Research groups and demonstration teams want a robot to pick up fruit, packs and other soft everyday goods on a counter, and to feel what it holds. They need a light seven-axis robot arm with a tactile sensing gripper and a wrist camera. It works indoors beside people. It must pinch flat-sided goods squarely and reach round behind the widest part of round ones. If power fails or someone presses stop, the arm must hold its load where it is. Users change grippers themselves, so the camera's setting should survive that.

The maker is a small robot builder with a general machine shop. No permanent metal tooling is available for the large pieces. Each joint must be built and tested on the bench before the arm goes together.

| Need | Target or limit |
|---|---|
| Yearly volume | 200 sets |
| Mass of arm, gripper and camera | 10 kg at most |
| Reach, shoulder axis to tool flange | 550 mm at least |
| Payload at the flange, gripper and camera included | 5 kg, held at full reach without a time limit |
| Load between the fingertips | 1 kg |
| Width of goods | 20 to 75 mm |
| Touch, each fingertip | normal force to 50 N, and shear |
| Joint speed | 150°/s at least |
| Supply | 24 V DC, 200 W at most |
| Counter fixing | four M5 screws on a 97 mm circle |
| Foot, connectors aside | within 120 mm across |
| Tool flange | ISO 9409-1-31.5-4-M5 |
| Camera | 90 × 25 × 25 mm, two M3 holes 45 mm apart in its back, USB |

# The design

**What the arm has to hold**

The payload at full reach sets the shoulder. I split the reach into 256 mm from shoulder to elbow, 210 mm to the wrist and 144 mm to the flange, 610 mm in all. I allow 0.8 kg for gripper and camera, centred about 100 mm past the flange, which leaves 4.2 kg at the flange itself. That gives 4.2 × 9.81 × 0.61 + 0.8 × 9.81 × 0.71 = 31 N m. The links past the shoulder, about 4.3 kg at a mean 0.3 m, add 12 to 13 N m. The shoulder therefore holds about 43 N m.

At the elbow the 5 kg needs about 18 N m. The 2 kg of links beyond it would add 7 N m even if they all sat at the flange, so 25 N m is a safe bound. The wrist holds 4.2 × 9.81 × 0.144 + 0.8 × 9.81 × 0.244, plus about 0.5 for its own link: 8.4 N m. J3 and J5 see the same loads when the next joint is bent square. The base joint turns about a vertical axis and only accelerates the load.

**Three joint sizes**

One module for all seven joints would be simplest to build. But the bought gear, motor and brake of the large size weigh 767 g, against 511 g for a medium set and 244 g for a small one. Large sets everywhere would add 2.1 kg and take the 8.6 kg arm past 10 kg. So J1 and J2 are large, J3 and J4 medium, and J5 to J7 small, in shells of 82, 70 and 57 mm.

Each module has a frameless motor, a strain wave gear with its own crossed roller bearing, a power-off brake and a driver board in line. The flexspline stands still and the circular spline drives the output, so the reduction is 101 in the large size and 81 in the others. The ratings are 60, 30 and 10 N m, with peaks of 105, 56 and 28 N m.

Holding still is harder on a shut, uncooled motor than moving. I assume 16 kPa of shear at the air gap for long periods and 77% gear efficiency. The large motor has a 38 mm bore and a 16 mm stack: 16 kPa × π/2 × 38² × 16 gives 0.58 N m, or 45 N m at the joint. The medium one gives about 30 N m and the small one 8.8 N m. On these assumptions all three cover their loads, but J2, J5 and J6 only just, which doesn't yet prove them. The full 60 and 10 N m are for working cycles.

The brakes act on the rotor, where 1.0, 0.6 and 0.25 N m become 101, 49 and 20 N m at the joints, about twice the loads or more.

Two dowels carry torque from the circular spline into the output flange, and at pitch joints on into the next link. At J2's peak, 105 N m on a 60 mm circle is 1,750 N on each 4 mm dowel, or 139 MPa in shear. The medium joint's 3 mm dowels see most, 155 MPa; whether unhardened ISO 2338 pins last at that is still to be calculated. They stand in radial slots in the spline, because its rim already centres the flange. The flange is 7075-T6; the other turned aluminium pieces are 6061-T6.

**Shells and base**

The elbows are hollow, curved and different at every joint. Milling from solid can't reach round the bend inside, and permanent moulds are ruled out. I sand cast them in A356 with a core and machine them only at the joints. The cast walls are 3.6 to 4 mm, and the large shell keeps 3.5 mm round its 75 mm seat, or 2.7 mm in the groove for a band. A finished module slides in and is held by radial countersunk screws. Silicone bands cover most of these.

The base column is cast too. Its 107 mm foot takes the counter screws, and the 70 mm controller lies inside. Even J2's peak of 105 N m, taken by a single M5 across the 97 mm circle, would pull only about 1.1 kN. A thin sheet floor closes it below and spreads the heat of two braking resistors.

**Gripper: square pinch and curl**

Sliding parallel jaws would pinch squarely but couldn't reach behind a fruit. A many-jointed hand could, but every 100 g moved from the flange into the hand costs J6 another 0.1 N m. A 1.3 kg hand would use up its margin. I choose two linkage fingers with two small linear actuators each. One swings the finger through a 34 mm crank. The other tilts the knuckle, so the pad either stays parallel or curls. The pads stay parallel from 89 mm apart to under 15 mm.

With the pad centre 92 mm beyond the root pivot and the actuator pushing on a 34 mm lever, 100 N gives 37 N at the pad. Over the travel it runs from 38 N open to 33 N closed. At a friction of 0.6, two pads hold 2 × 0.6 × 33 = 40 N against the 10 N of a 1 kg item. A 50 N push on the pad puts 131 to 151 N on the actuator, whose peak is 150 N. Its screw locks itself, but there is no reserve with the finger closed, and 50 N near the pad's end goes beyond the peak. There the finger actuator gets 50 × 120 / 32 = 188 N about the root pivot, and the tip actuator 50 × 46 / 13 = 177 N about the point where the lines of channel and inner link cross. Both must be stronger types before the 50 N touch is released, and any added mass comes off J6's 0.4 N m of margin. I still have to work out whether such types fit the 19 mm wide pocket beside the palm and the 14.6 mm window in the channel, or whether both must grow.

The palm frame, channels and knuckles are milled 6061. Cranks and inner links are laser-cut 5052 sheet, 3.04 mm thick. The pivot pins are stainless steel.

Each fingertip has an electrode board under 1 mm of foam and a conductive silicone cover. Three plateaus in the cover each lie across four electrodes. Pressure brings a plateau nearer, and shear slides it from one pair towards the other.

The camera sits on a flat slotted bracket clamped between the tool flange and an adapter. The palm's foot is a cup over that adapter, held by four screws from outside. The gripper comes off without moving the camera. First its supply plug is unscrewed, its two data leads are unplugged under the front cover, and the clip that holds the outer bundle on the gripper is undone. Another gripper needs the same cup foot. One made for the bare ISO flange would need the adapter off, which frees the bracket, so I must still draw a cup with the ISO pattern.

**Leads and stopping**

One bus lead of at most 3.4 mm passes from driver to driver through 6.2 mm bores. The USB and trigger leads of camera and gripper make a 12 mm bundle, which can't pass there, so it runs outside under three ties. There are 310 mm of it between the gripper clip and the wrist tie, and a full turn of J7 winds up 265 mm.

The supply splits into a drive rail for the motors and an auxiliary rail for brakes, logic and tool. The stop button opens both. A falling load can feed the drive rail but not the auxiliary one, so the brakes still close. The braking resistors take about 300 W from the drive rail in bursts.

**Assembly and service**

Each module is built and run on the bench with its bus lead threaded. Then, from J1 outward, I plug a module in, push it into its shell, drive the radial screws and add the next link. A spare turn of lead behind each module lets it be unplugged outside its shell. The gripper is also finished on the bench.

**Check against the brief**

- Volume: the large pieces need only patterns and cores, which suit 200 × 7 = 1,400 castings a year. The shop's hours for as many joints aren't worked out yet.
- Mass: 8.6 kg by estimate against 10 kg. Met, to be weighed.
- Reach: 610 mm against 550 mm. Met.
- 5 kg held at full reach: 43 of 45 N m at J2, at most 25 of 30 at J3 and J4, 8.4 of 8.8 at J5 and J6. To be tested warm; these margins are the arm's weakest point. Before that, the winding temperatures at J2, J5 and J6 must be worked out with the motor supplier.
- 1 kg between the fingertips: met by calculation, four times over.
- Goods of 20 to 75 mm: met, with 15 to 89 mm between parallel pads. Reaching behind round ones: met, since even at 75 mm the tip actuator's 3.5 mm on an 18 mm lever tilts each pad 11° inward.
- Touch to 50 N and shear: 50 N is not met over the whole pad. With the finger closed, its finger actuator is at its peak when the push is at the pad's centre, and both its actuators are beyond theirs when it is near the pad's end. The sensing itself, shear included, is to be tested.
- Speed: 180°/s at J1 and J2, 225°/s at the others. Met as a rating, but not with rated torque: J2 alone would need 60 × 3.14 = 188 W, more than the 7.1 A drive rail gives. With 5 kg at full reach, 150°/s takes 43 × 2.62 / 0.77 = 146 W. The 200 W limit then leaves 54 W for the winding losses, the brakes' 28 W, the logic and the tool, so whether J2 reaches that speed with this load still needs a sum.
- 24 V, 200 W: to be tested. The 10 A input could pass 240 W, so the limit rests on the controller sharing out the current. It must cap the input at 200 / 24 = 8.3 A.
- Counter fixing, 107 mm foot, tool flange and camera holes: met.
- Holding on stop or power loss: met at rest by brake torque, 101, 49 and 20 N m against 43, 25 and 8.4, and by the fingers' self-locking screws. How far a moving arm runs on has to be worked out. The stop circuit is to be tested.
- Work beside people: not met, since nothing independent yet backs up the joints' software limits.

Two trade-offs remain. The gears and brakes are made to drawing, since catalogue units are wider than these shells, and the gear ratings lie above those of catalogue flat units, so they need proving with the supplier. The joints have no hard stops; their limits are in software. Beside people one fault there could drive a link into someone, so no arm may be released before its joint drivers and controller have a second, independent channel, proven to open both rails when a joint passes a limit of angle, speed or torque. Still to be worked out are what this channel measures with at each joint, and how its signal reaches the rail switches through a bus lead of at most 3.4 mm. Contact tests must set the speed and torque limits, which may slow the arm while someone is near. The model doesn't have these changes yet: it still shows the weaker finger and tip actuators, and its joint drivers and controller lack the second channel.

design.py (build123d, millimetres) builds the pieces and their assembly, and ends with product, the parts list, where each made piece names the folder of its shop programs. Its other words: bodies: what moves as one, the first standing still; joins: how the copies of a body hold; joints: a tree, each at 0 in the pose drawn; stops: copies that meet at the end of a range; loops: pins that close a linkage; couples: gears, screws, belts and cables; cables: drawn only; order: each copy with the way it comes from, and how far; show: about six seconds of the product at work; stands: false if it is held, hung or bolted down; mounted: what a wall, door or bench holds; beside: lies by the product; yearly: how many are made in a year; spec: the ratings, loads, sizes and flows of such a product; drives: what moves each axis; tools: tool points with their payload; tolerances: datums, sizes and fits that matter, by piece. Part 1 of 3:

FILE: design.py
"""Seven-axis light arm with a two-finger tactile gripper and a wrist camera."""
import functools
import math
from bisect import bisect
from types import SimpleNamespace as Sizes

from build123d import *


# ---------------------------------------------------------------- axes
SHOULDER_HEIGHT, UPPER_ARM, FOREARM, WRIST = 240.5, 256, 210, 144
BASE_SEAM, UPPER_SEAM, FORE_SEAM, WRIST_SEAM = 139.5, 150, 125, 115  # roll seams, from the foot or the pitch axis before them
POSE = (-42.5, 24.5, -2, 74, 30.5, 82, -133)  # J1 to J7, from the upright arm
TRAVEL = (178, 130, 178, 135, 178, 128, 360)

# ---------------------------------------------------------------- threads and fits
PITCH = {2: 0.4, 2.5: 0.45, 3: 0.5, 4: 0.7, 5: 0.8, 8: 1, 12: 1, 16: 1}
TAP_DRILL = {2: 1.6, 2.5: 2.05, 3: 2.5, 4: 3.3, 5: 4.2, 8: 7, 12: 11, 16: 15}
CLEAR = {2: 2.4, 2.5: 2.9, 3: 3.4, 4: 4.5, 5: 5.5}
CAP_HEAD = {2: 3.8, 2.5: 4.5, 3: 5.5, 4: 7, 5: 8.5}
COUNTERBORE = {2: 4.5, 2.5: 5, 3: 6, 4: 7.6}
KEY = {2: 1.5, 2.5: 2, 3: 2.5, 4: 3, 5: 4}
SUNK_HEAD = 2.24  # ISO 10642 head, in thread diameters
SLIP, BOND, TIGHT = 0.04, 0.04, 0.02  # on the diameter: pilots, bonded seats, press fits
CLOSE, PUSH = 0.01, 0.02  # on the diameter: the fits that centre a wave generator, pins that go in by hand
DOWEL_ZONE, DOWEL_SLOT = 0.02, 0.3  # a joint's dowels: the position of their holes in the flange, their radial room in the spline
LEAD = 0.4  # lead-in chamfers and broken edges
SHEET = 3.04

# ---------------------------------------------------------------- joint modules: z = 0 at the seam, +z toward the output
COLLAR, SEAM_GAP = 1, 0.5  # the gear's collar stands between the shells
GROOVE, BAND = 0.8, 1.3  # depth of a band's groove, thickness of a band
HAT, PLATE, FLANGE, REAR_WALL, BOSS = 1.5, 3, 3, 3, 2.5  # along the axis: flexspline hat, front plate, housing flange, wall and boss
SHAFT_BORE, TUBE_STOCK, TUBE_SEAT, TUBE_BORE = 10.2, 9.525, 8, 6.2
REAR_BEARING, TUBE_BEARING = (15, 21, 4), (8, 12, 3.5)
WASHER, WAVE_FREE, WAVE_FITTED = (18, 20.8), 0.8, 0.3  # the wave washer behind the rear bearing sits almost flat, and so stops the gear's thrust
ROTOR_SHIM = 0.2  # under that washer, picked at assembly to set its height
NOSE, SEAL_WIDTH, BEARING_SHOULDER = -2, 3, -6
BOSS_D, AIR_GAP = 24, 0.3
SHAFT_END, FINE_PITCH = -0.8, 0.5  # the rotor shaft's end, from the brake's back; both encoder rings screw on
SHAFT_THREAD, SHAFT_RELIEF, SHAFT_FLATS, FLATS_END = (14, 3), (13.3, 1.1), 14.2, -1.5  # diameter and length; across the flats on which the brake disc floats, and their end from the housing's back
DISC_PLAY = 0.15  # across those flats
RING_FACE, NONIUS_RING, NONIUS_AT, POLE_RING, POLE_AT = -3.1, (15, 29.4), 11.25, 14.2, 6.5  # the rings' face, from the brake's back; their diameters, and the radii of their sensors
SPACER, BOARD, BOARD_BORE = 4.5, 1.6, 8
MOTOR_LEAD_ANGLE, BRAKE_LEAD_ANGLE = 90, 270
BUS_IN_ANGLE, BUS_OUT_ANGLE = 180, 0
BUS = {"large": 3.4, "small": 3, "tool": 2.6}  # eight, six or four loose PTFE cores of 0.35 mm2, drawn as one lead
SPARE_TURN = 12  # radius of the turn of lead behind each module, which lets it be plugged outside its shell
THERMAL_PAD, THERMAL_PAD_AT = (22, 4), 17.3  # between a large driver's bridge and the brake's body
SIX, TWELVE = range(0, 360, 60), range(15, 360, 30)
THREE, POSTS = (0, 120, 240), (45, 135, 225, 315)
DRIVERS = {"large": Sizes(d=54, circle=45, lead=3.7, lead_hole=4.2, lead_at=21.5, pads_at=23, wire_pitch=5.4, wire_hole=1.75, socket_at=14.5),  # motor leads of 3 x 1 mm2 and 3 x 0.5 mm2
           "small": Sizes(d=44, circle=34, lead=3, lead_hole=3.6, lead_at=16, pads_at=17.5, wire_pitch=4.6, wire_hole=1.15, socket_at=10.5)}


def module(**sizes):
    """A module's sizes, with the stations along its axis that follow from them."""
    m = Sizes(**sizes)
    m.board = DRIVERS[m.driver]
    m.hat_back = -m.ring - HAT
    m.plate_back = m.hat_back - PLATE
    m.stack_front = m.plate_back + 0.5 - m.winding
    m.stack_back = m.stack_front - m.stack
    m.floor = m.stack_back - m.winding - 0.5
    m.back = m.floor - REAR_WALL
    m.brake_back = m.back - m.brake_width
    m.board_front = m.brake_back - SPACER
    m.board_back = m.board_front - BOARD
    m.seat_depth = FLANGE + m.housing_screw[0] + 1 - m.plate_back
    m.tube_front = m.top - 1.5
    m.radial_output = [a for a in m.radial_output if a not in m.dowel_angles]
    return m


LARGE = module(
    name="large", shell=82, seat=75, seam=19, band_at=8.75, band=7.5, radial=(3, 8), radial_fixed=range(0, 360, 30), radial_output=range(15, 360, 30),
    gear=20, ratio=100, flexspline=51, spline=67, ring=13, spline_top=5.5, top=12.5, generator_circle=18,
    housing_screw=(3, 12), housing_circle=69, spline_screw=(4, 8), spline_circle=58.5, spline_turn=0, link_screw=(4, 10), link_circle=62, lip=4,
    dowel=(4, 16), dowel_circle=60, dowel_angles=(75, 195), passage=19,
    stator=58, gap=38, stack=16, winding=3.5, can=61.5, magnet_seat=30, bearing=(25, 32, 4), bearing_name="6705", brake=52, brake_width=11, brake_torque=1.0,
    board_screw=20, driver="large", cap=74, cap_at=41, dome=8, rated=60, peak=105, speed=180, motor_torque=0.8)
MEDIUM = module(
    name="medium", shell=70, seat=63, seam=15, band_at=8, band=7, radial=(3, 8), radial_fixed=range(30, 360, 60), radial_output=range(48, 360, 60),
    gear=17, ratio=80, flexspline=43.5, spline=57, ring=12, spline_top=5, top=11.5, generator_circle=15.2,
    housing_screw=(2.5, 12), housing_circle=58, spline_screw=(3, 8), spline_circle=50.5, spline_turn=6, link_screw=(3, 8), link_circle=51, lip=3.5,
    dowel=(3, 14), dowel_circle=51, dowel_angles=(80, 200), passage=14,
    stator=50, gap=35, stack=16, winding=3, can=53, magnet_seat=25, bearing=(20, 27, 4), bearing_name="6704", brake=52, brake_width=7, brake_torque=0.6,
    board_screw=16, driver="large", cap=61, cap_at=35, dome=7, rated=30, peak=56, speed=225, motor_torque=0.5)
SMALL = module(
    name="small", shell=57, seat=51, seam=13, band_at=6.5, band=5.2, radial=(2, 5), radial_fixed=range(0, 360, 30), radial_output=[*range(20, 360, 60), *range(48, 360, 60)],
    gear=14, ratio=80, flexspline=36, spline=46, ring=10, spline_top=4, top=9.5, generator_circle=15.2,
    housing_screw=(2, 12), housing_circle=46.4, spline_screw=(2.5, 6), spline_circle=41, spline_turn=6, link_screw=(2.5, 8), link_circle=40.5, lip=3.5,
    dowel=(2.5, 12), dowel_circle=41, dowel_angles=(80, 200), passage=14,
    stator=38, gap=25, stack=9, winding=3, can=41.5, magnet_seat=19.5, bearing=(20, 27, 4), bearing_name="6704", brake=40, brake_width=7, brake_torque=0.25,
    board_screw=16, driver="small", cap=49, cap_at=31, dome=6, rated=10, peak=28, speed=225, motor_torque=0.17)
MODULES = (LARGE, LARGE, MEDIUM, MEDIUM, SMALL, SMALL, SMALL)

# ---------------------------------------------------------------- link shells: pitch axis along x, neck along +z
STOCK, FACE_STOCK, DRAFT = 1.7, 2, 1.2  # machining stock in bores and on faces; degrees
ELBOW_SECTIONS, CROWN = 44, 350  # sections of a loft; radius to which a barrel's closed end is crowned
RAMP, RAMP_ANGLE = 5.5, 20  # cable way into a neck, as wide as the bus plug: its height over the flange's rim, its slope
SLEEVE = (3.5, 4.5, 8)  # over the lead in that way
CAP_WALL, CAP_POSTS, CAP_SCREW = 1.8, (60, 180, 300), (2, 6)
CAP_POST, CAP_POST_INSET = 7, 4  # a post's diameter, and its centre from the well's wall
HOUSING = dict(way=1, wall=3.6, fan=0.75, rise=0.4, ease=1)  # holds a pitch module in its barrel
ARM = dict(way=-1, wall=4, fan=0.6, rise=0.25, ease=1.3)  # hangs on a pitch module's flange
# Neck rows: z, x from, x to, half width, fullness.
LINKS = {
    "Shoulder housing": Sizes(**HOUSING, pitch=LARGE, roll=LARGE, length=SHOULDER_HEIGHT - BASE_SEAM, closed=-59, corner=(19, 20), blend=15, neck=[
        (20, -51, -5, 24, 2.3), (38, -50, -1, 28, 2.3), (52, -45, 1, 28, 2.3), (62, -41, 7, 31, 2.2), (72, -41, 25, 37, 2.1), (81, -41, 39, 40, 2), (87, -41, 41, 41, 2)]),
    "Upper arm": Sizes(**ARM, pitch=LARGE, roll=MEDIUM, length=UPPER_SEAM, closed=44, corner=(10, 8), blend=9, tie_at=51, neck=[
        (26, 23, 37, 26, 3), (40, 21.5, 39.5, 27, 3), (50, 19.5, 39.5, 26, 3), (61, 9, 38, 27, 2.6), (73, -13, 36, 31, 2.2), (84, -32, 35, 34.5, 2), (92, -35, 35, 35, 2)]),
    "Elbow housing": Sizes(**HOUSING, pitch=MEDIUM, roll=MEDIUM, length=UPPER_ARM - UPPER_SEAM, closed=-52, corner=(17, 18), blend=14, neck=[
        (17, -46, -5, 22, 2.3), (33, -47, -3, 26, 2.3), (48, -43, 0, 27, 2.3), (62, -38, 7, 28, 2.2), (76, -35, 22, 31, 2.1), (87, -35, 33, 34, 2), (93, -35, 35, 35, 2)]),
    "Forearm": Sizes(**ARM, pitch=MEDIUM, roll=SMALL, length=FORE_SEAM, closed=37.5, corner=(8, 7), blend=8, tie_at=44, neck=[
        (22, 19, 31, 22, 3), (34, 17, 33, 23, 3), (43, 15, 33, 22, 3), (52, 7, 32, 23, 2.6), (63, -11, 30, 26, 2.2), (73, -26, 28.5, 28, 2), (80, -28.5, 28.5, 28.5, 2)]),
    "Wrist housing": Sizes(**HOUSING, pitch=SMALL, roll=SMALL, length=FOREARM - FORE_SEAM, closed=-46, corner=(12, 12), blend=12, neck=[
        (14, -39, -5, 17, 2.3), (27, -39, -3, 20, 2.3), (39, -35, -1, 20, 2.3), (50, -30, 5, 22, 2.2), (61, -28.5, 18, 25, 2.1), (70, -28.5, 27, 28, 2), (75, -28.5, 28.5, 28.5, 2)]),
    "Wrist tube": Sizes(**ARM, pitch=SMALL, roll=SMALL, length=WRIST_SEAM, closed=33, corner=(7, 6), blend=7, tie_at=36, neck=[
        (18, 17, 27, 18, 3), (28, 15, 29.5, 19, 3), (36, 13, 29.5, 19, 3), (44, 6, 29, 21, 2.6), (54, -11, 28.5, 25, 2.2), (63, -26, 28.5, 28, 2), (70, -28.5, 28.5, 28.5, 2)]),
}

# ---------------------------------------------------------------- base
FLOOR, FLOOR_D = 1.52, 105
FOOT_D, FOOT_CIRCLE, FOOT_SCREW, FOOT_SEAT, SCALLOP, SCALLOP_TOP = 107, 97, (5, 20), 11, 9.5, 85
FOOT_ANGLES = (45, 135, 225, 315)
COLUMN = [(0, FOOT_D / 2), (9, 53.2), (27, 49.3), (46, 44.8), (66, 42.7), (100, 41.8), (BASE_SEAM - COLLAR, 41)]  # z, radius
COLUMN_ROOM = LARGE.seat / 2 - STOCK
PANEL_AT, PANEL_WIDTH, PANEL_FOOT, PANEL_TOP = 50, 26, 11, 86  # socket pad at the back
PANEL = {"Power socket": (16, 24), "Ethernet socket": (12, 50), "Stop socket": (12, 74)}  # thread, height
SOCKET_DEPTH = 16
CONTROLLER_D, CONTROLLER_CIRCLE, STANDOFF = 70, 58, (4.2, 14)
CONTROLLER_POST = STANDOFF[1] - FLOOR
CONTROLLER_PLUGS = {"Power socket": (11.5, 26.5), "Ethernet socket": (-28, 0), "Stop socket": (29, 3), "Bus": (0, -27.5)}
RESISTOR, RESISTOR_HOLE, RESISTOR_LEGS, RESISTOR_STUD = (21, 16, 5), 5.5, (10, 4), (3, 10)  # TO-247 braking resistors; their legs' pitch and length
RESISTORS, RESISTOR_PADS = [(-15, 9), (-15, -9)], [(17.5, -9.5), (17.5, -14)]  # their studs in the floor, their wires' pads on the controller
WIRE_PITCH, WIRE_HOLE = DRIVERS["large"].wire_pitch, DRIVERS["large"].wire_hole
STOP_BOX, STOP_BOX_AT, STOP_BUTTONS, STOP_GLAND = (68, 140, 54), (-12, 330), {"Stop button": 40, "Reset button": -8, "Release button": -44}, (15, 20)
FLOOR_SCREWS = [(0, -46), (46, 0), (-46, 0)]

# ---------------------------------------------------------------- tool flange, ISO 9409-1-31.5-4-M5
TOOL_LENGTH, TOOL_WALL, TOOL_ROOM = WRIST - WRIST_SEAM, 8, 46
ISO_CIRCLE, ISO_PILOT, ISO_PIN, ISO_DEPTH = 31.5, 20, 5, 5
TOOL_SOCKET_AT, TOOL_SOCKET_SEAT, TOOL_SOCKET_FACE = 16, 27.5, 11.8
TOOL_BOARD, TOOL_BOARD_CIRCLE, TOOL_BOARD_PLUGS = 36, 27, {"bus": (2.5, -8.5), "tool": (0, 7.5)}  # the sockets' mouths, on the board
BOARD_POST, BOARD_SCREW = 2, (2.5, 8)  # under the tool board and the gripper board

# ---------------------------------------------------------------- gripper: x across the fingers, y along them from the flange, z through
ADAPTER, ADAPTER_D, ADAPTER_SCREW, FLANGE_DOWEL = 7, 51, (5, 16), 20  # the adapter stays on the flange and clamps the camera bracket
CUP_FLOOR, CUP_GAP, CUP_SCREW, CUP_SCREW_AT, CUP_ANGLES = 2.5, 0.2, (3, 8), 4.2, (25, 155, 205, 335)  # the palm's foot is a cup over it, screwed from outside
PALM_TOP = SHEET + ADAPTER + CUP_FLOOR
PALM_HALF, PALM_SIDE, PALM_WEB, PALM_POCKET, PALM_END = 11.9, 27, 6, 17, 134
NOSE_HALF, PALM_PLATE = 7, 1.9
PALM_SCREW, PALM_SCREWS = (3, 8), [(x, z) for x in (-20, 20) for z in (-4.5, 4.5)]
COVER_END, TONGUE_END, COVER_OUT, COVER_WALL, COVER_THREAD = 90, 113, 23, 1.8, 4.5
COVER_SCREWS = [(x, y) for x in (-22, 22) for y in (36, 78)]
COVER_FACE, OUTLET, LEAD_WAYS = 20, (11, 57, 8), (47, 68)  # half width of the covers' faces; USB outlet; ways through the ribs
LEAD_WAY = 8  # passes a lead's JST GH plug of four ways
GRIPPER_BOARD, GRIPPER_BOARD_AT, GRIPPER_BOARD_HOLES = (32, 72), 54, (-32, 32)
GRIPPER_PLUGS = {"finger": (8.5, -9), "tip": (8.5, 10), "tactile": (8.5, 20.5), "supply": (0, 4), "usb": (-11.5, -2), "sync": (-11.5, 8)}  # on the board
SIDE_TOP, SIDE_OUT, SIDE_KNEE, SIDE_END, SIDE_WALL, SIDE_SCREW_AT = 13, 54, 55, 78, 2.4, 24
ROOT, ANCHOR, CRANK_END, CHANNEL_END, LINK_END, EAR = (19, 104), (40, 34), (52, 96), (55, 152), (44, 158), (66, 149)  # pivots
PIN, PIN_RUN, PIN_PRESS, PIN_HEAD, SMALL_PIN = 3.99, 4.03, 3.97, 6.5, 3
KNUCKLE_HALF, KNUCKLE_FORK, SIDE_PLAY = 8.7, (5.5, 6), 0.15
LEAD_GROOVE = (41.1, 3.2)  # the tactile lead's way over the knuckle: its floor and width
CRANK_AT = PALM_HALF + SIDE_PLAY
LINK_AT = CRANK_AT + SHEET + SIDE_PLAY
LINK_LOW = KNUCKLE_HALF + SIDE_PLAY
PIN_GRIPS = {"Root pin": 2 * (LINK_AT + SHEET + SIDE_PLAY), "Crank pin": 2 * (CRANK_AT + SHEET), "Knuckle pin": 2 * PALM_HALF}
LINK_WIDTH, JOG_ANGLE, JOG_AT, JOG_RADIUS = 9.5, 24, 25, 4
CHANNEL_WEB, CHANNEL_BACK, WINDOW_AT, WINDOW_HALF = 8.8, 10.6, 27, 7.3
ROD_HEAD_D, ROD_HEAD_LUG, ROD_HEAD_REACH, ROD_HEAD_POCKET = 12, 9, 17, (16, 4.2, 4)
FINGER_STROKE, TIP_STROKE = (-3, 13), (-6.5, 3.5)  # pads parallel from 89 to 13 apart; tilted, their tips meet
FINGER_ACTUATOR = dict(eye=3, eye_half=9.3, pin=3.04, body=(3, 37, -6, 6, 8), nose=(7, 41), piston=17, stroke=FINGER_STROKE)
TIP_ACTUATOR = dict(eye=3.4, eye_half=1.9, pin=PIN_RUN, body=(8, 29, -3, 9, 6), nose=(8, 42), piston=36, stroke=TIP_STROKE)
TIP_TOP, TIP_KNEE, TIP_END, TIP_BACK, TIP_LIP, TIP_FRONT, TIP_SCREW_AT = 170, 206, 218, 54, 50, 47, 166
TIP_SCREW, TANG = (2.5, 10), (44, 172.3)  # the tang lies behind the knuckle's lip: its inner face, and where it runs into the finger
PAD = (46.7, 20.1)
PAD_AT, PAD_BASE, PAD_FLOOR, PAD_FOAM, PAD_SKIN, PAD_SCREW, PAD_SCREWS = 196, 4.5, 1.6, 1, 1.5, (2, 5), (-14, 8)
PAD_POCKETS, PAD_POCKET_WIDTH = [(-19.5, -11), (1.5, 11.5)], 9  # for the board's socket and its converter; the rest of the tray backs the board
TAXELS, TAXEL_PITCH, PLATEAU, PLATEAU_HEIGHT = (-13.8, -1.4, 11), 12.4, 9, 1  # each plateau of the cover lies across four electrodes
PAD_ROOF = PAD_BASE + BOARD + PAD_FOAM + PLATEAU_HEIGHT
SKIN_LIP, SKIN_LIP_TOP = 0.6, 2.9  # hooks the cover under the tray's rim
SKIN_STUD, SKIN_STUD_AT = 2.4, 19.3  # grounds the cover on the board

# ---------------------------------------------------------------- camera, bundle
CAMERA, CAMERA_AT, CAMERA_HOLES, CAMERA_PORT = (90, 25, 25), 71, 45, -37
BRACKET_NECK, BRACKET_HEAD, BRACKET_STEP, BRACKET_END = 28, 56, 46, 80
GLASS = (83, 17.5)
BUNDLE, TIE = 12, (4.6, 1.2)
CLIP_AT, CLIP_REACH, CLIP_WIDTH, CLIP_BAND, CLIP_TAB, CLIP_SCREW = (48.5, 19), 11.5, 9, 1, 1.6, (3, 6)  # holds the bundle on an actuator housing
TIE_BUNDLE = {"Upper arm": (46, 0), "Forearm": (39.5, -4), "Wrist tube": (36, 6)}  # where the bundle passes under each tie


# ---------------------------------------------------------------- sketches and holes
def bevelled(points):
    """A closed outline; a third number on a point chamfers that corner."""
    out = []
    for before, here, after in zip([points[-1], *points], points, [*points[1:], points[0]]):
        for other in (before, after) if len(here) > 2 else (here,):
            share = here[2] / math.dist(here[:2], other[:2]) if len(here) > 2 else 0
            out.append((here[0] + (other[0] - here[0]) * share, here[1] + (other[1] - here[1]) * share))
    return out


def half_section(points, plane=Plane.XZ):
    """The sketch of a turned shape from its (radius, z) corners."""
    return plane * Face(Wire.make_polygon(bevelled(points)))


def annulus(bore, outside, low, high, edge=0):
    """Corners of a plain ring."""
    return [(r, z, edge)[:3 if edge and r else 2] for r, z in ((bore / 2, low), (outside / 2, low), (outside / 2, high), (bore / 2, high))]


def rounded(points, plane=Plane.XY):
    """A sketch from (x, y) corners; a third number rounds that corner."""
    with BuildSketch() as sketch:
        Polygon(*[p[:2] for p in points], align=None)
        for x, y, radius in (p for p in points if len(p) > 2):
            fillet(sketch.vertices().sort_by_distance((x, y, 0))[0], radius)
    face = sketch.sketch.face()
    return plane * (face if face.normal_at().Z > 0 else -face)


def belt(circles, plane=Plane.XY):
    """A sketch drawn taut round (x, y, radius) circles, listed anticlockwise; a negative radius is a hollow."""
    touches = []
    for (x0, y0, r0), (x1, y1, r1) in zip(circles, [*circles[1:], circles[0]]):
        turn = math.atan2(y1 - y0, x1 - x0) - math.acos((r0 - r1) / math.hypot(x1 - x0, y1 - y0))
        touches.append([(x + r * math.cos(turn), y + r * math.sin(turn), 0) for x, y, r in ((x0, y0, r0), (x1, y1, r1))])
    edges = []
    for (start, end), (onward, _) in zip(touches, [*touches[1:], touches[0]]):
        edges.append(Edge.make_line(start, end))
        if math.dist(end, onward) > 1e-6:
            edges.append(Edge.make_tangent_arc(end, Vector(end) - Vector(start), onward))
    return plane * Face(Wire(edges))


def polar(radius, angle, z=0):
    return radius * math.cos(math.radians(angle)), radius * math.sin(math.radians(angle)), z


def mouth(at, out):
    """Where a hole starts or a screw bears; its z points out of the work."""
    return Plane(origin=at, z_dir=out).location


def bolt_circle(circle, angles, z, out=1, turn=0):
    return [mouth(polar(circle / 2, a + turn, z), (0, 0, out)) for a in angles]


def spokes(radius, angles, z):
    return [mouth(polar(radius, a, z), polar(1, a)) for a in angles]


def holes(places, d, depth, tap=False, through=True, sink=0, bore=None, ream=False):
    """One pattern of holes. tap: d is the thread; sink: a countersink's diameter; bore: a counterbore's diameter and depth."""
    return Sizes(places=list(places), d=d, depth=depth, tap=tap, through=through, sink=sink, bore=bore, ream=ream)


def tapped(places, thread, engaged):
    """Blind threads for screws that go in so far."""
    return holes(places, thread, round(engaged + 1.6 * PITCH[thread], 1), tap=True, through=False)


def sunk(places, thread, depth):
    return holes(places, CLEAR[thread], depth, sink=round(SUNK_HEAD * thread + 0.02, 2))


def drilled_depth(pattern):
    """A blind thread's drill goes on past the tap."""
    return round(pattern.depth + 1.7 * PITCH[pattern.d], 1) if pattern.tap and not pattern.through else pattern.depth


def drill(*patterns):
    """Cuts patterns of holes in the part being built."""
    for p in patterns:
        side = [(0, 0.6), (p.d / 2, 0.6), (p.d / 2, -p.depth), (0, -p.depth)]
        if p.sink:
            side[:2] = [(0, 1.5), (p.sink / 2 + 1.5, 1.5), (p.d / 2, (p.d - p.sink) / 2)]
        if p.bore:
            side[1:2] = [(p.bore[0] / 2, 0.6), (p.bore[0] / 2, -p.bore[1]), (p.d / 2, -p.bore[1])]
        if p.tap and not p.through:
            side[-1:] = [(TAP_DRILL[p.d] / 2, -p.depth), (TAP_DRILL[p.d] / 2, -drilled_depth(p)), (0, -drilled_depth(p) - 0.3 * TAP_DRILL[p.d])]
        with Locations(*p.places):
            add(Solid.revolve(half_section(side), 360, Axis.Z), mode=Mode.SUBTRACT)


def threads(*patterns, pitch=None):
    """A bought unit's tapped holes, as the product lists them."""
    return [{"male": False, "d": p.d, "pitch": pitch or PITCH[p.d], "from": tuple(at.position), "to": tuple((at * Pos(0, 0, -p.depth)).position)} for p in patterns for at in p.places]


def make_turned(profile, *patterns):
    """Any round piece from its half section and its holes."""
    with BuildPart() as piece:
        revolve(half_section(profile), Axis.Z)
        drill(*patterns)
    return piece.part


# ---------------------------------------------------------------- screws and bearings
def make_screw(standard, d, length):
    top = {"ISO4762": d, "ISO7380": 0.55 * d, "ISO10642": 0}[standard]
    head = {"ISO4762": [(d / 2, 0), (CAP_HEAD[d] / 2, 0), (CAP_HEAD[d] / 2, d, 0.1 * d)],
            "ISO7380": [(d / 2, 0), (0.94 * d, 0), (0.94 * d, 0.1 * d), (0.8 * d, 0.32 * d), (0.45 * d, top)],
            "ISO10642": [(d / 2, (1 - SUNK_HEAD) * d / 2), (SUNK_HEAD * d / 2, 0)]}[standard]
    with BuildPart() as screw:
        revolve(half_section([(0, -length), (d / 2, -length, 0.12 * d), *head, (0, top)]), Axis.Z)
        with BuildSketch(Plane.XY.offset(top)):
            RegularPolygon((KEY[d] if standard == "ISO4762" else {2: 1.3, 2.5: 1.5, 3: 2, 5: 3}[d]) / 2, 6, major_radius=False)
        extrude(amount=-0.45 * d, mode=Mode.SUBTRACT)
    return screw.part


def make_dowel(d, length):
    return make_turned(annulus(0, d, 0, length, 0.1 * d))


def make_nut(d, flats, height):
    with BuildPart() as nut:
        with BuildSketch():
            RegularPolygon(flats / 2, 6, major_radius=False)
            Circle(d / 2, mode=Mode.SUBTRACT)
        extrude(amount=height)
    return nut.part


def make_bearing_ring(size, outer):
    bore, outside, width = size
    split = bore + 0.4 * (outside - bore)
    return make_turned(annulus(split + 0.1, outside, 0, width, 0.15) if outer else annulus(bore, split, 0, width, 0.15))


# ---------------------------------------------------------------- sculpted elbows
def row_at(rows, z):
    """The row at z, on a smooth curve through the given rows that never overshoots them."""
    z = min(max(z, rows[0][0]), rows[-1][0])
    k = min(bisect([r[0] for r in rows], z), len(rows) - 1) - 1
    rate = lambda i, j: (rows[i + 1][j] - rows[i][j]) / (rows[i + 1][0] - rows[i][0]) if 0 <= i < len(rows) - 1 else 0
    slope = lambda p, q: 2 * p * q / (p + q) if p * q > 0 else 0
    h = rows[k + 1][0] - rows[k][0]
    t = (z - rows[k][0]) / h
    return [(1 + 2 * t) * (1 - t) ** 2 * rows[k][j] + t * (1 - t) ** 2 * h * slope(rate(k - 1, j), rate(k, j))
            + t * t * (3 - 2 * t) * rows[k + 1][j] + t * t * (t - 1) * h * slope(rate(k, j), rate(k + 1, j)) for j in range(1, len(rows[0]))]


def elbow_depth(link, barrel_wall=lambda x: 0, neck_wall=lambda z: 0):
    """How far a point lies outside a link's skin: a barrel along x with one rounded end, blended into a neck along z.
    The walls move the skin inward; without a barrel_wall the neck stands alone."""
    def oval(x, y, z):
        x0, x1, half, n = row_at(link.neck, z)
        return (abs((2 * x - x0 - x1) / (x1 - x0)) ** n + abs(y / half) ** n) ** (1 / n) - 1

    def depth(x, y, z):
        f = oval(x, y, z)
        neck = f / max(math.hypot(oval(x + 0.1, y, z) - f, oval(x, y + 0.1, z) - f, oval(x, y, z + 0.1) - f) * 10, 0.01) + neck_wall(z)
        if not barrel_wall:
            return neck
        neck += max(link.neck[0][0] - z, 0) ** 2 / 8
        (along, across), r = link.corner, math.hypot(y, z)
        u = max((link.way * (link.closed - x) + r * r / (2 * CROWN)) / along + 1, 0)
        v = max((r - link.pitch.shell / 2) / across + 1, 0)
        barrel = ((u ** 2.3 + v ** 2.3) ** (1 / 2.3) - 1) * across + barrel_wall(x)
        return min(barrel, neck) - max(link.blend - abs(barrel - neck), 0) ** 3 / (6 * link.blend ** 2)
    return depth


def elbow_section(depth, pivot, tilt, way):
    """Half the outline in which a plane through the pivot, tilted from level, cuts the skin."""
    out = (-way * math.cos(tilt), -math.sin(tilt))
    place = lambda u, y: (pivot[0] + u * out[0], y, pivot[1] + u * out[1])

    def edge(u, turn):
        near, far = 0, 2
        spot = lambda r: (u + r * math.cos(turn), r * math.sin(turn))
        while depth(*place(*spot(far))) < 0:
            near, far = far, far + 4
        for _ in range(14):
            half = (near + far) / 2
            near, far = (half, far) if depth(*place(*spot(half))) < 0 else (near, half)
        return spot(near)
    inside = min(range(0, 80), key=lambda u: depth(*place(u, 0)))
    middle = (edge(inside, 0)[0] + edge(inside, math.pi)[0]) / 2
    long, wide = edge(middle, 0)[0] - middle, edge(middle, math.pi / 2)[1]
    turns = [math.atan2(wide * math.sin(k * math.pi / 14), long * math.cos(k * math.pi / 14)) for k in range(15)]
    points = [edge(middle, turn) for turn in turns]
    pace = [(points[1][1] * 8 - points[2][1]) / 6, (points[-2][1] * 8 - points[-3][1]) / 6]
    return Edge.make_spline([Vector(place(u, y)) for u, y in points], [Vector(0, pace[0], 0), Vector(0, -pace[1], 0)], parameters=list(range(15)), scale=False)


def lofted(sections):
    """A solid through half sections and their mirror images."""
    side = Shell.make_loft([Wire(section) for section in sections]).face()
    mouths = [Face(Wire([rim, rim.mirror(Plane.XZ)])) for rim in (sections[0], sections[-1])]
    return Solid(Shell([side, side.mirror(Plane.XZ), *mouths]))


def elbow(link, depth, past):
    """Lofts through sections that fan round the inner corner from the barrel's mouth and then rise along the neck."""
    x, low, high, sections = link.pitch.seam + link.way * past, link.pitch.shell / 2 + 5, link.length + past, []
    for k in range(ELBOW_SECTIONS):
        s = k / (ELBOW_SECTIONS - 1)
        swept = min(s / link.fan, 1)
        tilt = math.pi / 8 * (1 + math.cos(math.pi * swept ** link.ease) + 2 * (1 - swept) ** 1.5)
        sections.append(elbow_section(depth, (x, low + (high - low) * max((s - link.rise) / (1 - link.rise), 0) ** 1.7), tilt, link.way))
    return lofted(sections)


@functools.cache
def skin(name):
    """A link's outer body, with stock on both mouths."""
    return elbow(LINKS[name], elbow_depth(LINKS[name]), FACE_STOCK + 2)


def seat_wall(m, seat, wall):
    """The cast wall by the distance from a seam: thicker where a seat is bored out of it."""
    thick = (m.shell - m.seat) / 2 + STOCK
    return lambda distance: row_at([(seat + 1, thick), (seat + 13, wall)], distance)[0]


@functools.cache
def room(name):
    """The cored room in a link."""
    link = LINKS[name]
    roll_wall = seat_wall(link.roll, link.roll.top if link.way > 0 else link.roll.seat_depth, link.wall)
    neck_wall = lambda z: roll_wall(link.length - z)
    if link.way > 0:
        pitch_wall = seat_wall(link.pitch, link.pitch.seat_depth, link.wall)
        return elbow(link, elbow_depth(link, lambda x: pitch_wall(link.pitch.seam - x), neck_wall), FACE_STOCK + 4)
    depth, low, high = elbow_depth(link, None, neck_wall), link.neck[0][0] + 2, link.length + FACE_STOCK + 4
    with BuildPart() as way:
        add(lofted([elbow_section(depth, (-20, low + (high - low) * k / 29), 0, -1) for k in range(30)]))
        Cylinder(link.pitch.shell / 2 + 0.5, 200, rotation=(0, 90, 0), mode=Mode.SUBTRACT)
        x0, x1, *_ = row_at(link.neck, link.pitch.shell / 2)
        with BuildSketch(Plane.XY.offset(link.pitch.shell / 4)):
            with Locations(((x0 + x1) / 2 + 0.1, 0)):
                RectangleRounded(x1 - x0 - 2 * link.wall - 0.6, link.pitch.passage, 2)
        extrude(amount=link.pitch.shell / 4 + 1.2)
        x, z = link.pitch.seam + link.pitch.top, link.pitch.seat / 2 + 0.5
        ramp = [(x + 1, z - 7), (x + RAMP, z - 7), (x + RAMP, z, 5), (x + 1, z + (RAMP - 1) / math.tan(math.radians(RAMP_ANGLE)))]
        extrude(rounded(ramp, Plane.XZ), link.pitch.passage / 2 - 0.5, both=True)
    return way.part


# ---------------------------------------------------------------- link shells, caps, bands
def pitch_frame(link):
    """The pitch module's frame in a link; the neck lies at its angle 0."""
    return Plane(origin=(link.pitch.seam, 0, 0), x_dir=(0, 0, 1), z_dir=(1, 0, 0)).location


def roll_frame(link):
    return Plane(origin=(0, 0, link.length), x_dir=(1, 0, 0), z_dir=(0, 0, -link.way)).location


def radial_screws(m, fixed, beside_neck=False):
    """The screws under a band; a neck stands in the way of the one at angle 0."""
    angles = [a for a in (m.radial_fixed if fixed else m.radial_output) if a or not beside_neck]
    return spokes(m.shell / 2 - GROOVE - 0.2, angles, -m.band_at if fixed else m.band_at)


def radial_holes(m, frame, fixed, beside_neck=False):
    return sunk([frame * at for at in radial_screws(m, fixed, beside_neck)], m.radial[0], (m.shell - m.seat) / 2)


def groove(m, fixed):
    z = -m.band_at if fixed else m.band_at
    return annulus(m.shell - 2 * GROOVE, m.shell + 12, z - m.band / 2, z + m.band / 2)


def seat(m, fixed):
    """What is cut from a shell's mouth: its face, a lead-in and the bore for a module or for its output flange."""
    face, floor, way = (-COLLAR, -m.seat_depth, 1) if fixed else (SEAM_GAP, m.top, -1)
    return [(0, floor), (m.seat / 2, floor), (m.seat / 2, face, LEAD), (m.shell / 2 + 3, face), (m.shell / 2 + 3, face + way * 9), (0, face + way * 9)]


def cap_well(m):
    """Radii of the lip's bore and of the well for the screw heads, and the height of the well's floor and of the cap's face."""
    return m.link_circle / 2 - m.link_screw[0] - 1, (m.link_circle + CAP_HEAD[m.link_screw[0]] + 1) / 2, m.top + m.lip, m.cap_at - m.seam


def cap_screws(m, z):
    return bolt_circle(2 * (cap_well(m)[1] - CAP_POST_INSET), CAP_POSTS, z)


def lip_notch(m):
    """The cable's way through the lip, toward the neck."""
    end, half = cap_well(m)[1] - 1, m.passage / 2 + 0.1
    return rounded([(0, -half), (end, -half, 3), (end, half, 3), (0, half)], Plane.XY.offset(m.top - STOCK - 0.5))


def dowel_places(m, z, out=1):
    """Two dowels take the joint's torque from the circular spline through the output flange into the link, and clock all three."""
    return bolt_circle(m.dowel_circle, m.dowel_angles, z, out)


def link_holes(name):
    link = LINKS[name]
    m, pitch, roll = link.pitch, pitch_frame(link), roll_frame(link)
    if link.way > 0:
        return {"pitch": radial_holes(m, pitch, True, True), "roll": radial_holes(link.roll, roll, False)}
    return {"roll": radial_holes(link.roll, roll, True),
            "flange": holes([pitch * at for at in bolt_circle(m.link_circle, SIX, m.top + m.lip, turn=30)], CLEAR[m.link_screw[0]], m.lip),
            "dowels": holes([pitch * at for at in dowel_places(m, m.top, -1)], m.dowel[0] + PUSH, m.lip, ream=True),
            "cap": holes([pitch * at for at in cap_screws(m, m.top + m.lip)], CAP_SCREW[0], m.lip, tap=True)}


def make_link(name):
    link = LINKS[name]
    m, housing = link.pitch, link.way > 0
    lip, well, floor, face = cap_well(m)
    cap_side = [(0, m.top - 1), (lip, m.top - 1), (lip, floor), (well, floor), (well, face, LEAD), (m.shell / 2 + 8, face), (m.shell / 2 + 8, face + 6), (0, face + 6)]
    cuts = [(pitch_frame(link), seat(m, housing)), (pitch_frame(link), groove(m, True) if housing else cap_side),
            (roll_frame(link), seat(link.roll, not housing)), (roll_frame(link), groove(link.roll, not housing))]
    with BuildPart() as shell:
        add(skin(name))
        for frame, profile in cuts:
            revolve(frame * half_section(profile), Axis.Z.located(frame), mode=Mode.SUBTRACT)
        add(room(name), mode=Mode.SUBTRACT)
        if not housing:
            extrude(pitch_frame(link) * lip_notch(m), m.lip + 2 * STOCK + 1, mode=Mode.SUBTRACT)
        drill(*link_holes(name).values())
    return shell.part


def make_cap(m):
    """Dome over the screws and the cable at a pitch joint; it stands on three posts."""
    lip, well, floor, face = cap_well(m)
    rim, spigot, post, top, thread = m.cap / 2, well - 0.3, floor - face, m.dome + 1, CAP_SCREW[0]
    with BuildPart() as cap:
        with BuildSketch(Plane.XZ):
            with BuildLine():
                Polyline((spigot - CAP_WALL, 0.2), (spigot - CAP_WALL, -1.5), (spigot, -1.5), (spigot, 0), (rim, 0), (rim, top), (0, top), (0, m.dome - CAP_WALL))
                TangentArc((0, m.dome - CAP_WALL), (spigot - CAP_WALL, 0.2), tangent=(1, 0))
            make_face()
        revolve(axis=Axis.Z)
        with Locations(*cap_screws(m, post)):
            Cylinder(CAP_POST / 2, m.dome - post, align=(Align.CENTER, Align.CENTER, Align.MIN))
        with BuildSketch(Plane.XZ):  # the crown
            with BuildLine():
                TangentArc((0, m.dome), (rim, 1), tangent=(1, 0))
                Polyline((rim, 1), (rim, top), (0, top), (0, m.dome))
            make_face()
        revolve(axis=Axis.Z, mode=Mode.SUBTRACT)
        drill(holes(cap_screws(m, m.dome), CLEAR[thread], m.dome - post, bore=(COUNTERBORE[thread], m.dome - post - cap_grip(m))))
    return cap.part


def cap_grip(m):
    return CAP_SCREW[1] - m.lip + 0.6


def make_band(m):
    return make_turned(annulus(m.shell - 2 * GROOVE, m.shell + 2 * (BAND - GROOVE), 0.1 - m.band / 2, m.band / 2 - 0.1))


def sleeve_place(m):
    """In a link's frame: the sleeve lies on the ramp's slope, just clear of the flange's rim."""
    return Pos(m.seam + m.top, 0, m.seat / 2) * Rot(0, -RAMP_ANGLE, 0) * Pos(SLEEVE[1] / 2 + 0.2, 0, -2)


def make_cable_sleeve():
    return make_turned(annulus(*SLEEVE[:2], 0, SLEEVE[2]))


def make_tie(name):
    """A cable tie drawn round a neck and the bundle."""
    link, (bx, by), depth = LINKS[name], TIE_BUNDLE[name], elbow_depth(LINKS[name])
    rims = [elbow_section(depth, (-20, link.tie_at + side * TIE[0] / 2), 0, -1) for side in (-1, 1)]
    loops = []
    for rim in rims:
        points = [(p.X, side * p.Y) for p in rim.positions([k / 60 for k in range(61)]) for side in (-1, 1)]
        points += [(bx + x, by + y) for x, y, _ in (polar(BUNDLE / 2, a) for a in range(0, 360, 10))]
        loops.append([max(x * math.cos(math.radians(a)) + y * math.sin(math.radians(a)) for x, y in points) for a in range(0, 360, 10)])

    def outline(reach, out, z):
        step, corners = math.radians(10), []
        for k, near in enumerate(reach):
            along = (reach[(k + 1) % 36] + out - (near + out) * math.cos(step)) / math.sin(step)
            corners.append(Vector(near + out, along, z).rotate(Axis.Z, 10 * k))
        return Wire.make_polygon(corners)
    with BuildPart() as tie:
        for out, mode in ((TIE[1], Mode.ADD), (0.03, Mode.SUBTRACT)):
            add(Solid.make_loft([outline(reach, out, side * TIE[0] / 2) for reach, side in zip(loops, (-1, 1))], ruled=True), mode=mode)
        with Locations((bx + BUNDLE / 2 + 3, by, 0)):
            Box(5, 7, 7.5)
    return tie.part


# ---------------------------------------------------------------- joint module, made pieces
def housing_screws(m):
    return bolt_circle(m.housing_circle, TWELVE, m.plate_back - FLANGE, -1)


def board_screws(m, z):
    return bolt_circle(m.board.circle, POSTS, z, -1)


def motor_housing_profile(m):
    _, outer, width = REAR_BEARING
    lip, flange = m.floor - width - WAVE_FITTED - ROTOR_SHIM, m.plate_back - FLANGE
    return [(9, m.back - BOSS), (BOSS_D / 2, m.back - BOSS, 0.3), (BOSS_D / 2, m.back), (m.can / 2, m.back, LEAD), (m.can / 2, flange), (m.seat / 2 - 0.15, flange),
            (m.seat / 2 - 0.15, m.plate_back), (m.can / 2 - SLIP / 2, m.plate_back), (m.can / 2 - SLIP / 2, m.plate_back + 0.9, 0.3), (m.stator / 2 + BOND / 2, m.plate_back + 0.9, 0.3),
            (m.stator / 2 + BOND / 2, m.stack_back), (m.stator / 2 - 0.8, m.stack_back), (m.stator / 2 - 0.8, m.floor), (outer / 2, m.floor, 0.3), (outer / 2, lip), (9, lip)]


def motor_housing_holes(m):
    return [holes(housing_screws(m), CLEAR[m.housing_screw[0]], FLANGE), holes(board_screws(m, m.back), 2, REAR_WALL, tap=True),
            holes(bolt_circle(2 * m.board.lead_at, [MOTOR_LEAD_ANGLE], m.back, -1), m.board.lead_hole, REAR_WALL)]


def make_motor_housing(m):
    return make_turned(motor_housing_profile(m), *motor_housing_holes(m))


def front_plate_profile(m):
    """The nose reaches into the flexspline with the lip seal and the front bearing."""
    journal, outer = m.bearing[0], m.bearing[1] - CLOSE
    pilot, nose, seal = m.flexspline / 2 - 0.6 - CLOSE / 2, m.bearing[1] / 2 + 2, journal / 2 + 3
    return [(outer / 2, m.plate_back + 1, 0.3), (m.can / 2, m.plate_back + 1), (m.can / 2, m.plate_back, 0.3), (m.seat / 2 - 0.15, m.plate_back), (m.seat / 2 - 0.15, m.hat_back),
            (pilot, m.hat_back), (pilot, -m.ring, 0.3), (nose, -m.ring), (nose, NOSE, LEAD), (seal, NOSE, 0.3), (seal, NOSE - SEAL_WIDTH), (outer / 2 - 1.3, NOSE - SEAL_WIDTH),
            (outer / 2 - 1.3, BEARING_SHOULDER), (outer / 2, BEARING_SHOULDER)]


def front_plate_holes(m):
    return [holes(bolt_circle(m.housing_circle, TWELVE, m.hat_back), CLEAR[m.housing_screw[0]], PLATE)]


def make_front_plate(m):
    return make_turned(front_plate_profile(m), *front_plate_holes(m))


def rotor_shaft_profile(m):
    journal, collar, end, rear = m.bearing[0] / 2, max(m.bearing[0], m.magnet_seat) / 2 + 1, m.brake_back + SHAFT_END, REAR_BEARING[0] / 2
    abutment, tube, (thread, length) = BEARING_SHOULDER - m.bearing[2], (TUBE_BEARING[1] - CLOSE) / 2, SHAFT_THREAD
    step = [(collar, m.stack_front + 1.5), (journal + 1, m.stack_front + 1.5)] if collar > journal + 1 else []
    return [(tube, end, 0.2), (thread / 2, end, 0.35), (thread / 2, end + length), (rear, end + length, 0.2), (rear, m.floor), (rear + 1, m.floor), (rear + 1, m.stack_back), ((m.magnet_seat - BOND) / 2, m.stack_back, LEAD),
            ((m.magnet_seat - BOND) / 2, m.stack_front), (collar, m.stack_front), *step, (journal + 1, abutment), (journal, abutment), (journal, 0.5, LEAD),
            (SHAFT_BORE / 2, 0.5, 0.3), (SHAFT_BORE / 2, end + TUBE_BEARING[2] + 0.5), (tube, end + TUBE_BEARING[2] + 0.5)]


def generator_screws(m):
    return bolt_circle(m.generator_circle, THREE, m.spline_top - 0.5)


def rotor_shaft_holes(m):
    return [tapped(bolt_circle(m.generator_circle, THREE, 0.5), 2, 9 - m.spline_top)]


def shaft_relief(m):
    """Where the thread's relief begins and ends."""
    shoulder = m.brake_back + SHAFT_END + SHAFT_THREAD[1]
    return shoulder - SHAFT_RELIEF[1], shoulder


def make_rotor_shaft(m):
    with BuildPart() as shaft:
        revolve(half_section(rotor_shaft_profile(m)), Axis.Z)
        revolve(half_section(annulus(SHAFT_RELIEF[0], BOSS_D, *shaft_relief(m))), Axis.Z, mode=Mode.SUBTRACT)
        with BuildSketch(Plane.XY.offset(m.back + FLATS_END)):
            Rectangle(BOSS_D, BOSS_D)
            Rectangle(BOSS_D, SHAFT_FLATS, mode=Mode.SUBTRACT)
        extrude(amount=-m.brake_width, mode=Mode.SUBTRACT)
        drill(*rotor_shaft_holes(m))
    return shaft.part


def output_flange_profile(m):
    rim, under, dish = (m.seat - SLIP) / 2, m.spline_top + 0.6, m.flexspline / 2 - 4
    return [(TUBE_SEAT / 2, under, 0.3), (m.flexspline / 2, under), (m.flexspline / 2, m.spline_top), (m.spline / 2 + SLIP / 2, m.spline_top), (m.spline / 2 + SLIP / 2, SEAM_GAP, 0.3),
            (rim, SEAM_GAP), (rim, m.top, LEAD), (dish, m.top), (dish - 1.5, m.tube_front), (TUBE_SEAT / 2, m.tube_front)]


def spline_screws(m):
    return bolt_circle(m.spline_circle, SIX, m.top - m.spline_screw[0] - 0.3, 1, m.spline_turn)


def output_flange_holes(m):
    d, web = m.spline_screw[0], m.top - m.spline_top
    return [holes(bolt_circle(m.spline_circle, SIX, m.top, 1, m.spline_turn), CLEAR[d], web, bore=(COUNTERBORE[d], d + 0.3)),
            holes(bolt_circle(m.link_circle, SIX, m.top, 1, 30), m.link_screw[0], web, tap=True),
            holes(dowel_places(m, m.top), m.dowel[0] - TIGHT, web, ream=True), radial_threads(m, False)]


def radial_threads(m, fixed):
    engaged = m.radial[1] - ((m.shell - m.seat) / 2 - GROOVE - 0.2)
    return tapped(spokes((m.seat - SLIP) / 2, m.radial_fixed if fixed else m.radial_output, -m.band_at if fixed else m.band_at), m.radial[0], engaged)


def make_output_flange(m):
    return make_turned(output_flange_profile(m), *output_flange_holes(m))


def cable_tube_profile(m):
    """The rear end slides through the small bearing, and the output encoder ring clamps it there."""
    end, shoulder, under, bonded = m.brake_back + RING_FACE, m.brake_back + SHAFT_END + TUBE_BEARING[2], m.spline_top + 0.6, (TUBE_SEAT - BOND) / 2
    seat = (TUBE_SEAT - CLOSE) / 2
    return [(TUBE_BORE / 2, end, 0.2), (seat, end, 0.35), (seat, shoulder), (TUBE_STOCK / 2, shoulder), (TUBE_STOCK / 2, under), (bonded, under),
            (bonded, m.tube_front, 0.2), (TUBE_BORE / 2, m.tube_front, 0.2)]


def make_cable_tube(m):
    return make_turned(cable_tube_profile(m))


def make_joint_driver(board):
    wires = [Pos(*polar(board.pads_at, -MOTOR_LEAD_ANGLE, BOARD)) * Pos(k * board.wire_pitch, 0) for k in (-1, 0, 1)]
    return make_turned(annulus(BOARD_BORE, board.d, 0, BOARD), holes(bolt_circle(board.circle, POSTS, BOARD), 2.2, BOARD), holes(wires, board.wire_hole, BOARD))


# ---------------------------------------------------------------- joint module, bought units
def raceway(m, play):
    """The crossed rollers' path between the two rings, from the collar back."""
    r = m.spline / 2 - 1.5 + play
    return [(r, -COLLAR), (r, -1.7), (r + 1.2, -2.9), (r, -4.1), (r, -4.5 - play)]


def outer_ring_holes(m):
    return [holes(bolt_circle(m.housing_circle, TWELVE, -m.ring, -1), m.housing_screw[0], 5.3, tap=True), radial_threads(m, True)]


def make_outer_ring(m):
    rim, inner = (m.seat - SLIP) / 2, m.flexspline / 2 + 0.8
    profile = [(inner, -m.ring), (rim, -m.ring, LEAD), (rim, -COLLAR), (m.shell / 2 - 0.3, -COLLAR), (m.shell / 2 - 0.3, 0), (m.spline / 2 + 0.3, 0), (m.spline / 2 + 0.3, -0.7),
               (m.spline / 2 - 1.45, -0.7), *raceway(m, 0.05)[1:], (inner, -4.55)]
    return make_turned(profile, *outer_ring_holes(m))


def spline_holes(m):
    return [holes(bolt_circle(m.spline_circle, SIX, m.spline_top, 1, m.spline_turn), m.spline_screw[0], m.spline_top + 1.5, tap=True)]


def make_circular_spline(m):
    """The circular spline is one piece with the crossed roller bearing's inner ring. Its rim centres the output flange, so the dowels stand in radial slots and take only torque."""
    bore = m.flexspline / 2 + 0.15
    profile = [(bore + 0.6, -4.5), *raceway(m, 0)[:0:-1], (m.spline / 2 - 1.5, -0.6), (m.spline / 2, -0.6), (m.spline / 2, m.spline_top, 0.3), (bore, m.spline_top), (bore, -0.6), (bore + 0.6, -0.6)]
    with BuildPart() as spline:
        revolve(half_section(profile), Axis.Z)
        with BuildSketch():
            for angle in m.dowel_angles:
                with Locations(polar(m.dowel_circle / 2, angle)):
                    SlotCenterToCenter(DOWEL_SLOT, m.dowel[0] + SLIP, rotation=angle)
        extrude(amount=m.spline_top, mode=Mode.SUBTRACT)
        drill(*spline_holes(m))
    return spline.part


def make_flexspline(m):
    r = m.flexspline / 2
    return make_turned([(r - 0.6, m.hat_back), (m.seat / 2 - 0.15, m.hat_back), (m.seat / 2 - 0.15, -m.ring), (r, -m.ring), (r, m.spline_top - 0.3), (r - 0.6, m.spline_top - 0.3)],
                       holes(bolt_circle(m.housing_circle, TWELVE, -m.ring), CLEAR[m.housing_screw[0]], HAT))


def make_wave_generator(m):
    r, top, pilot = m.flexspline / 2 - 0.65, m.spline_top - 0.5, (m.bearing[0] + CLOSE) / 2
    return make_turned([(SHAFT_BORE / 2, 0.5), (pilot, 0.5), (pilot, -1, 0.3), (r, -1), (r, top), (r - 1, top), (r - 1, top - 0.6), (r - 3.5, top - 0.6), (r - 3.5, top), (SHAFT_BORE / 2, top)],
                       sunk(generator_screws(m), 2, top))


def make_stator(m):
    with BuildPart() as stator:
        revolve(half_section(annulus(m.gap, m.stator, m.stack_back, m.stack_front)), Axis.Z)
        with BuildSketch(Plane.XY.offset(m.stack_back - m.winding)):
            with PolarLocations((m.gap + m.stator - 1) / 4, 12, 0):
                RectangleRounded((m.stator - m.gap) / 2 - 2.6, m.gap * 0.24, 1.5)
        extrude(amount=m.stack + 2 * m.winding)
    return stator.part


def make_magnet_ring(m):
    return make_turned(annulus(m.magnet_seat, m.gap - 2 * AIR_GAP, m.stack_back, m.stack_front, 0.2))


def make_lip_seal(m):
    r = m.bearing[0] / 2
    return make_turned([(r + 0.8, 0), (r + 3, 0), (r + 3, SEAL_WIDTH), (r + 2.2, SEAL_WIDTH), (r + 2.2, 0.9), (r + 1.3, 0.9), (r + 0.7, SEAL_WIDTH - 0.3), (r, SEAL_WIDTH - 0.3), (r, SEAL_WIDTH - 1)])

def make_brake_body(m):
    pilot, disc = (BOSS_D + SLIP) / 2, m.back - BOSS - 0.3
    profile = [(10, m.brake_back), (m.brake / 2, m.brake_back, LEAD), (m.brake / 2, m.back), (pilot, m.back, 0.3), (pilot, disc), (13.6, disc), (13.6, disc - 1.8), (10, disc - 1.8)]
    return make_turned(profile, holes(board_screws(m, m.brake_back), 2.2, m.brake_width),
                       holes(bolt_circle(2 * m.board.lead_at, [MOTOR_LEAD_ANGLE], m.back), m.board.lead_hole, m.brake_width))


def make_brake_disc(m):
    """It floats on the shaft's two flats, between the armature and the fixed face."""
    disc, hub = m.back - BOSS - 0.4, m.back + FLATS_END - 0.2
    with BuildPart() as rotor:
        revolve(half_section([(0, disc - 1.6), (13.5, disc - 1.6), (13.5, disc), (8.7, disc), (8.7, hub, 0.3), (0, hub)]), Axis.Z)
        with BuildSketch(Plane.XY.offset(hub)):
            Circle((REAR_BEARING[0] + SLIP) / 2)
            Rectangle(BOSS_D, SHAFT_FLATS + DISC_PLAY, mode=Mode.INTERSECT)
        extrude(amount=-m.brake_width, mode=Mode.SUBTRACT)
    return rotor.part


def make_thermal_pad():
    with BuildPart() as pad:
        Box(*THERMAL_PAD, SPACER, align=(Align.CENTER, Align.CENTER, Align.MIN))
    return pad.part


def make_rotor_encoder_ring():
    """Two tracks of 32 and 31 pole pairs. Their field dies within a pole's width, and their sensor reads only differences, so neither encoder upsets the other."""
    (bore, outside), (thread, length) = NONIUS_RING, SHAFT_THREAD
    return make_turned([(bore / 2, RING_FACE), (outside / 2, RING_FACE), (outside / 2, -0.5), (9.5, -0.5), (9.5, SHAFT_END + length), (thread / 2, SHAFT_END + length),
                        (thread / 2, SHAFT_END), (bore / 2, SHAFT_END)])


def make_output_encoder_ring():
    """Two poles: at power-up it tells which of its turns the rotor is in, and the rotor's ring gives the rest."""
    bore = TUBE_SEAT / 2
    return make_turned([(bore, RING_FACE), (POLE_RING / 2, RING_FACE), (POLE_RING / 2, SHAFT_END - 0.4), (4.7, SHAFT_END - 0.4), (4.7, SHAFT_END), (bore, SHAFT_END)])


# ---------------------------------------------------------------- base and tool flange
def foot_screws(z):
    return bolt_circle(FOOT_CIRCLE, FOOT_ANGLES, z)


def base_floor_outline():
    with BuildSketch() as outline:
        Circle(FLOOR_D / 2)
        with PolarLocations(FOOT_CIRCLE / 2 + 3, len(FOOT_ANGLES), FOOT_ANGLES[0]):  # open slots for the foot screws
            SlotCenterToCenter(6, CLEAR[FOOT_SCREW[0]], mode=Mode.SUBTRACT)
        with Locations(*[polar(CONTROLLER_CIRCLE / 2, a)[:2] for a in POSTS]):
            Circle(STANDOFF[0] / 2, mode=Mode.SUBTRACT)
        with Locations(*RESISTORS):
            Circle(RESISTOR_STUD[0] / 2, mode=Mode.SUBTRACT)
    return outline.sketch


def base_floor_holes():
    return [sunk([mouth((x, y, 0), (0, 0, -1)) for x, y in FLOOR_SCREWS], 2, FLOOR)]


def make_base_floor():
    with BuildPart() as floor:
        extrude(base_floor_outline(), FLOOR)
        drill(*base_floor_holes())
    return floor.part


def panel_place(name):
    return mouth((0, PANEL_AT, PANEL[name][1]), (0, 1, 0))


def column_holes():
    return {"foot": holes(foot_screws(FOOT_SEAT), CLEAR[FOOT_SCREW[0]], FOOT_SEAT), "floor": tapped([mouth((x, y, 0), (0, 0, -1)) for x, y in FLOOR_SCREWS], 2, 6 - FLOOR),
            "roll": radial_holes(LARGE, Pos(0, 0, BASE_SEAM), True),
            **{name: holes([panel_place(name)], thread, PANEL_AT - COLUMN_ROOM + 1.5, tap=True) for name, (thread, _) in PANEL.items()}}


def column_body(stock=0):
    """The flared column with its bolt scallops and its socket pad, solid; with stock it is the pattern."""
    (low, foot), (high, neck) = COLUMN[0], COLUMN[-1]
    lean = math.tan(math.radians(DRAFT))
    with BuildPart() as body:
        with BuildSketch(Plane.XZ):
            with BuildLine():
                Spline(*[(r, z) for z, r in COLUMN], tangents=[(-lean, 1), (-lean, 1)])
                Polyline((neck, high), *[(neck - stock * lean, high + stock)][:bool(stock)], (0, high + stock), (0, low - stock), *[(foot + stock * lean, low - stock)][:bool(stock)], (foot, low))
            make_face()
        revolve(axis=Axis.Z)
        pad = [(PANEL_WIDTH / 2 - z * lean, PANEL_AT + 3 - z * lean, z) for z in (-stock, PANEL_TOP)]
        loft([rounded([(-x, 30), (x, 30), (x, y, 2), (-x, y, 2)], Plane.XY.offset(z)) for x, y, z in pad])
        with BuildSketch(Plane.XY.offset(FOOT_SEAT)):  # a scallop opens upward, and runs out on the column
            with PolarLocations(FOOT_CIRCLE / 2 + 6, len(FOOT_ANGLES), FOOT_ANGLES[0]):
                SlotCenterToCenter(12, SCALLOP)
        extrude(amount=SCALLOP_TOP - FOOT_SEAT, taper=-DRAFT, mode=Mode.SUBTRACT)
    return body.part


def make_base_column():
    with BuildPart() as column:
        add(column_body())
        revolve(half_section(annulus(0, 2 * COLUMN_ROOM, 0, BASE_SEAM)), Axis.Z, mode=Mode.SUBTRACT)
        for profile in (seat(LARGE, True), groove(LARGE, True)):
            revolve(Pos(0, 0, BASE_SEAM) * half_section(profile), Axis.Z, mode=Mode.SUBTRACT)
        for z, radius, way in ((*COLUMN[0], 1), (*COLUMN[-1], -1)):  # both rims are broken
            revolve(half_section([(radius - LEAD, z), (radius + 1, z), (radius + 1, z + way * (1 + LEAD))]), Axis.Z, mode=Mode.SUBTRACT)
        with Locations((0, PANEL_AT, PANEL_FOOT)):  # the pad is faced for the sockets
            Box(2 * PANEL_WIDTH, 10, PANEL_TOP, align=(Align.CENTER, Align.MIN, Align.MIN), mode=Mode.SUBTRACT)
        drill(*column_holes().values())
    return column.part


def make_controller():
    wires = [Pos(x + k * WIRE_PITCH, y, BOARD) for x, y in RESISTOR_PADS for k in (0, 1)]
    return make_turned(annulus(0, CONTROLLER_D, 0, BOARD), holes(bolt_circle(CONTROLLER_CIRCLE, POSTS, BOARD), 3.2, BOARD), holes(wires, WIRE_HOLE, BOARD))


def make_panel_socket(thread, collar, length):
    """A round socket that screws into a wall from outside; its shoulder bears on z = 0."""
    with BuildPart() as socket:
        revolve(half_section([(0, -length), (thread / 2, -length, 0.5), (thread / 2, 0), (0, 0)]), Axis.Z)
        with BuildSketch():
            RegularPolygon(collar / 2, 6, major_radius=False)
        extrude(amount=2.5)
        revolve(half_section(annulus(thread - 2, thread, 2.5, 9)), Axis.Z)
    return socket.part


def make_braking_resistor():
    """Along x from its screw hole."""
    (long, wide, high), (pitch, legs) = RESISTOR, RESISTOR_LEGS
    with BuildPart() as resistor:
        with Locations((-RESISTOR_HOLE, 0, 0)):
            Box(long, wide, high, align=(Align.MIN, Align.CENTER, Align.MIN))
        with Locations(*[(long - RESISTOR_HOLE, y, high / 2) for y in (-pitch / 2, pitch / 2)]):
            Box(legs, 1.4, 0.8, align=(Align.MIN, Align.CENTER, Align.CENTER))
        drill(holes([Pos(0, 0, high)], 3.6, high))
    return resistor.part


def make_stop_plug():
    """An M12 plug along z from its socket's shoulder."""
    return make_turned([(0, 9), (6, 9), (6, 3), (7.5, 3, 0.5), (7.5, 17, 0.5), (6.5, 17), (6.5, 35), (4, 45), (0, 45)])
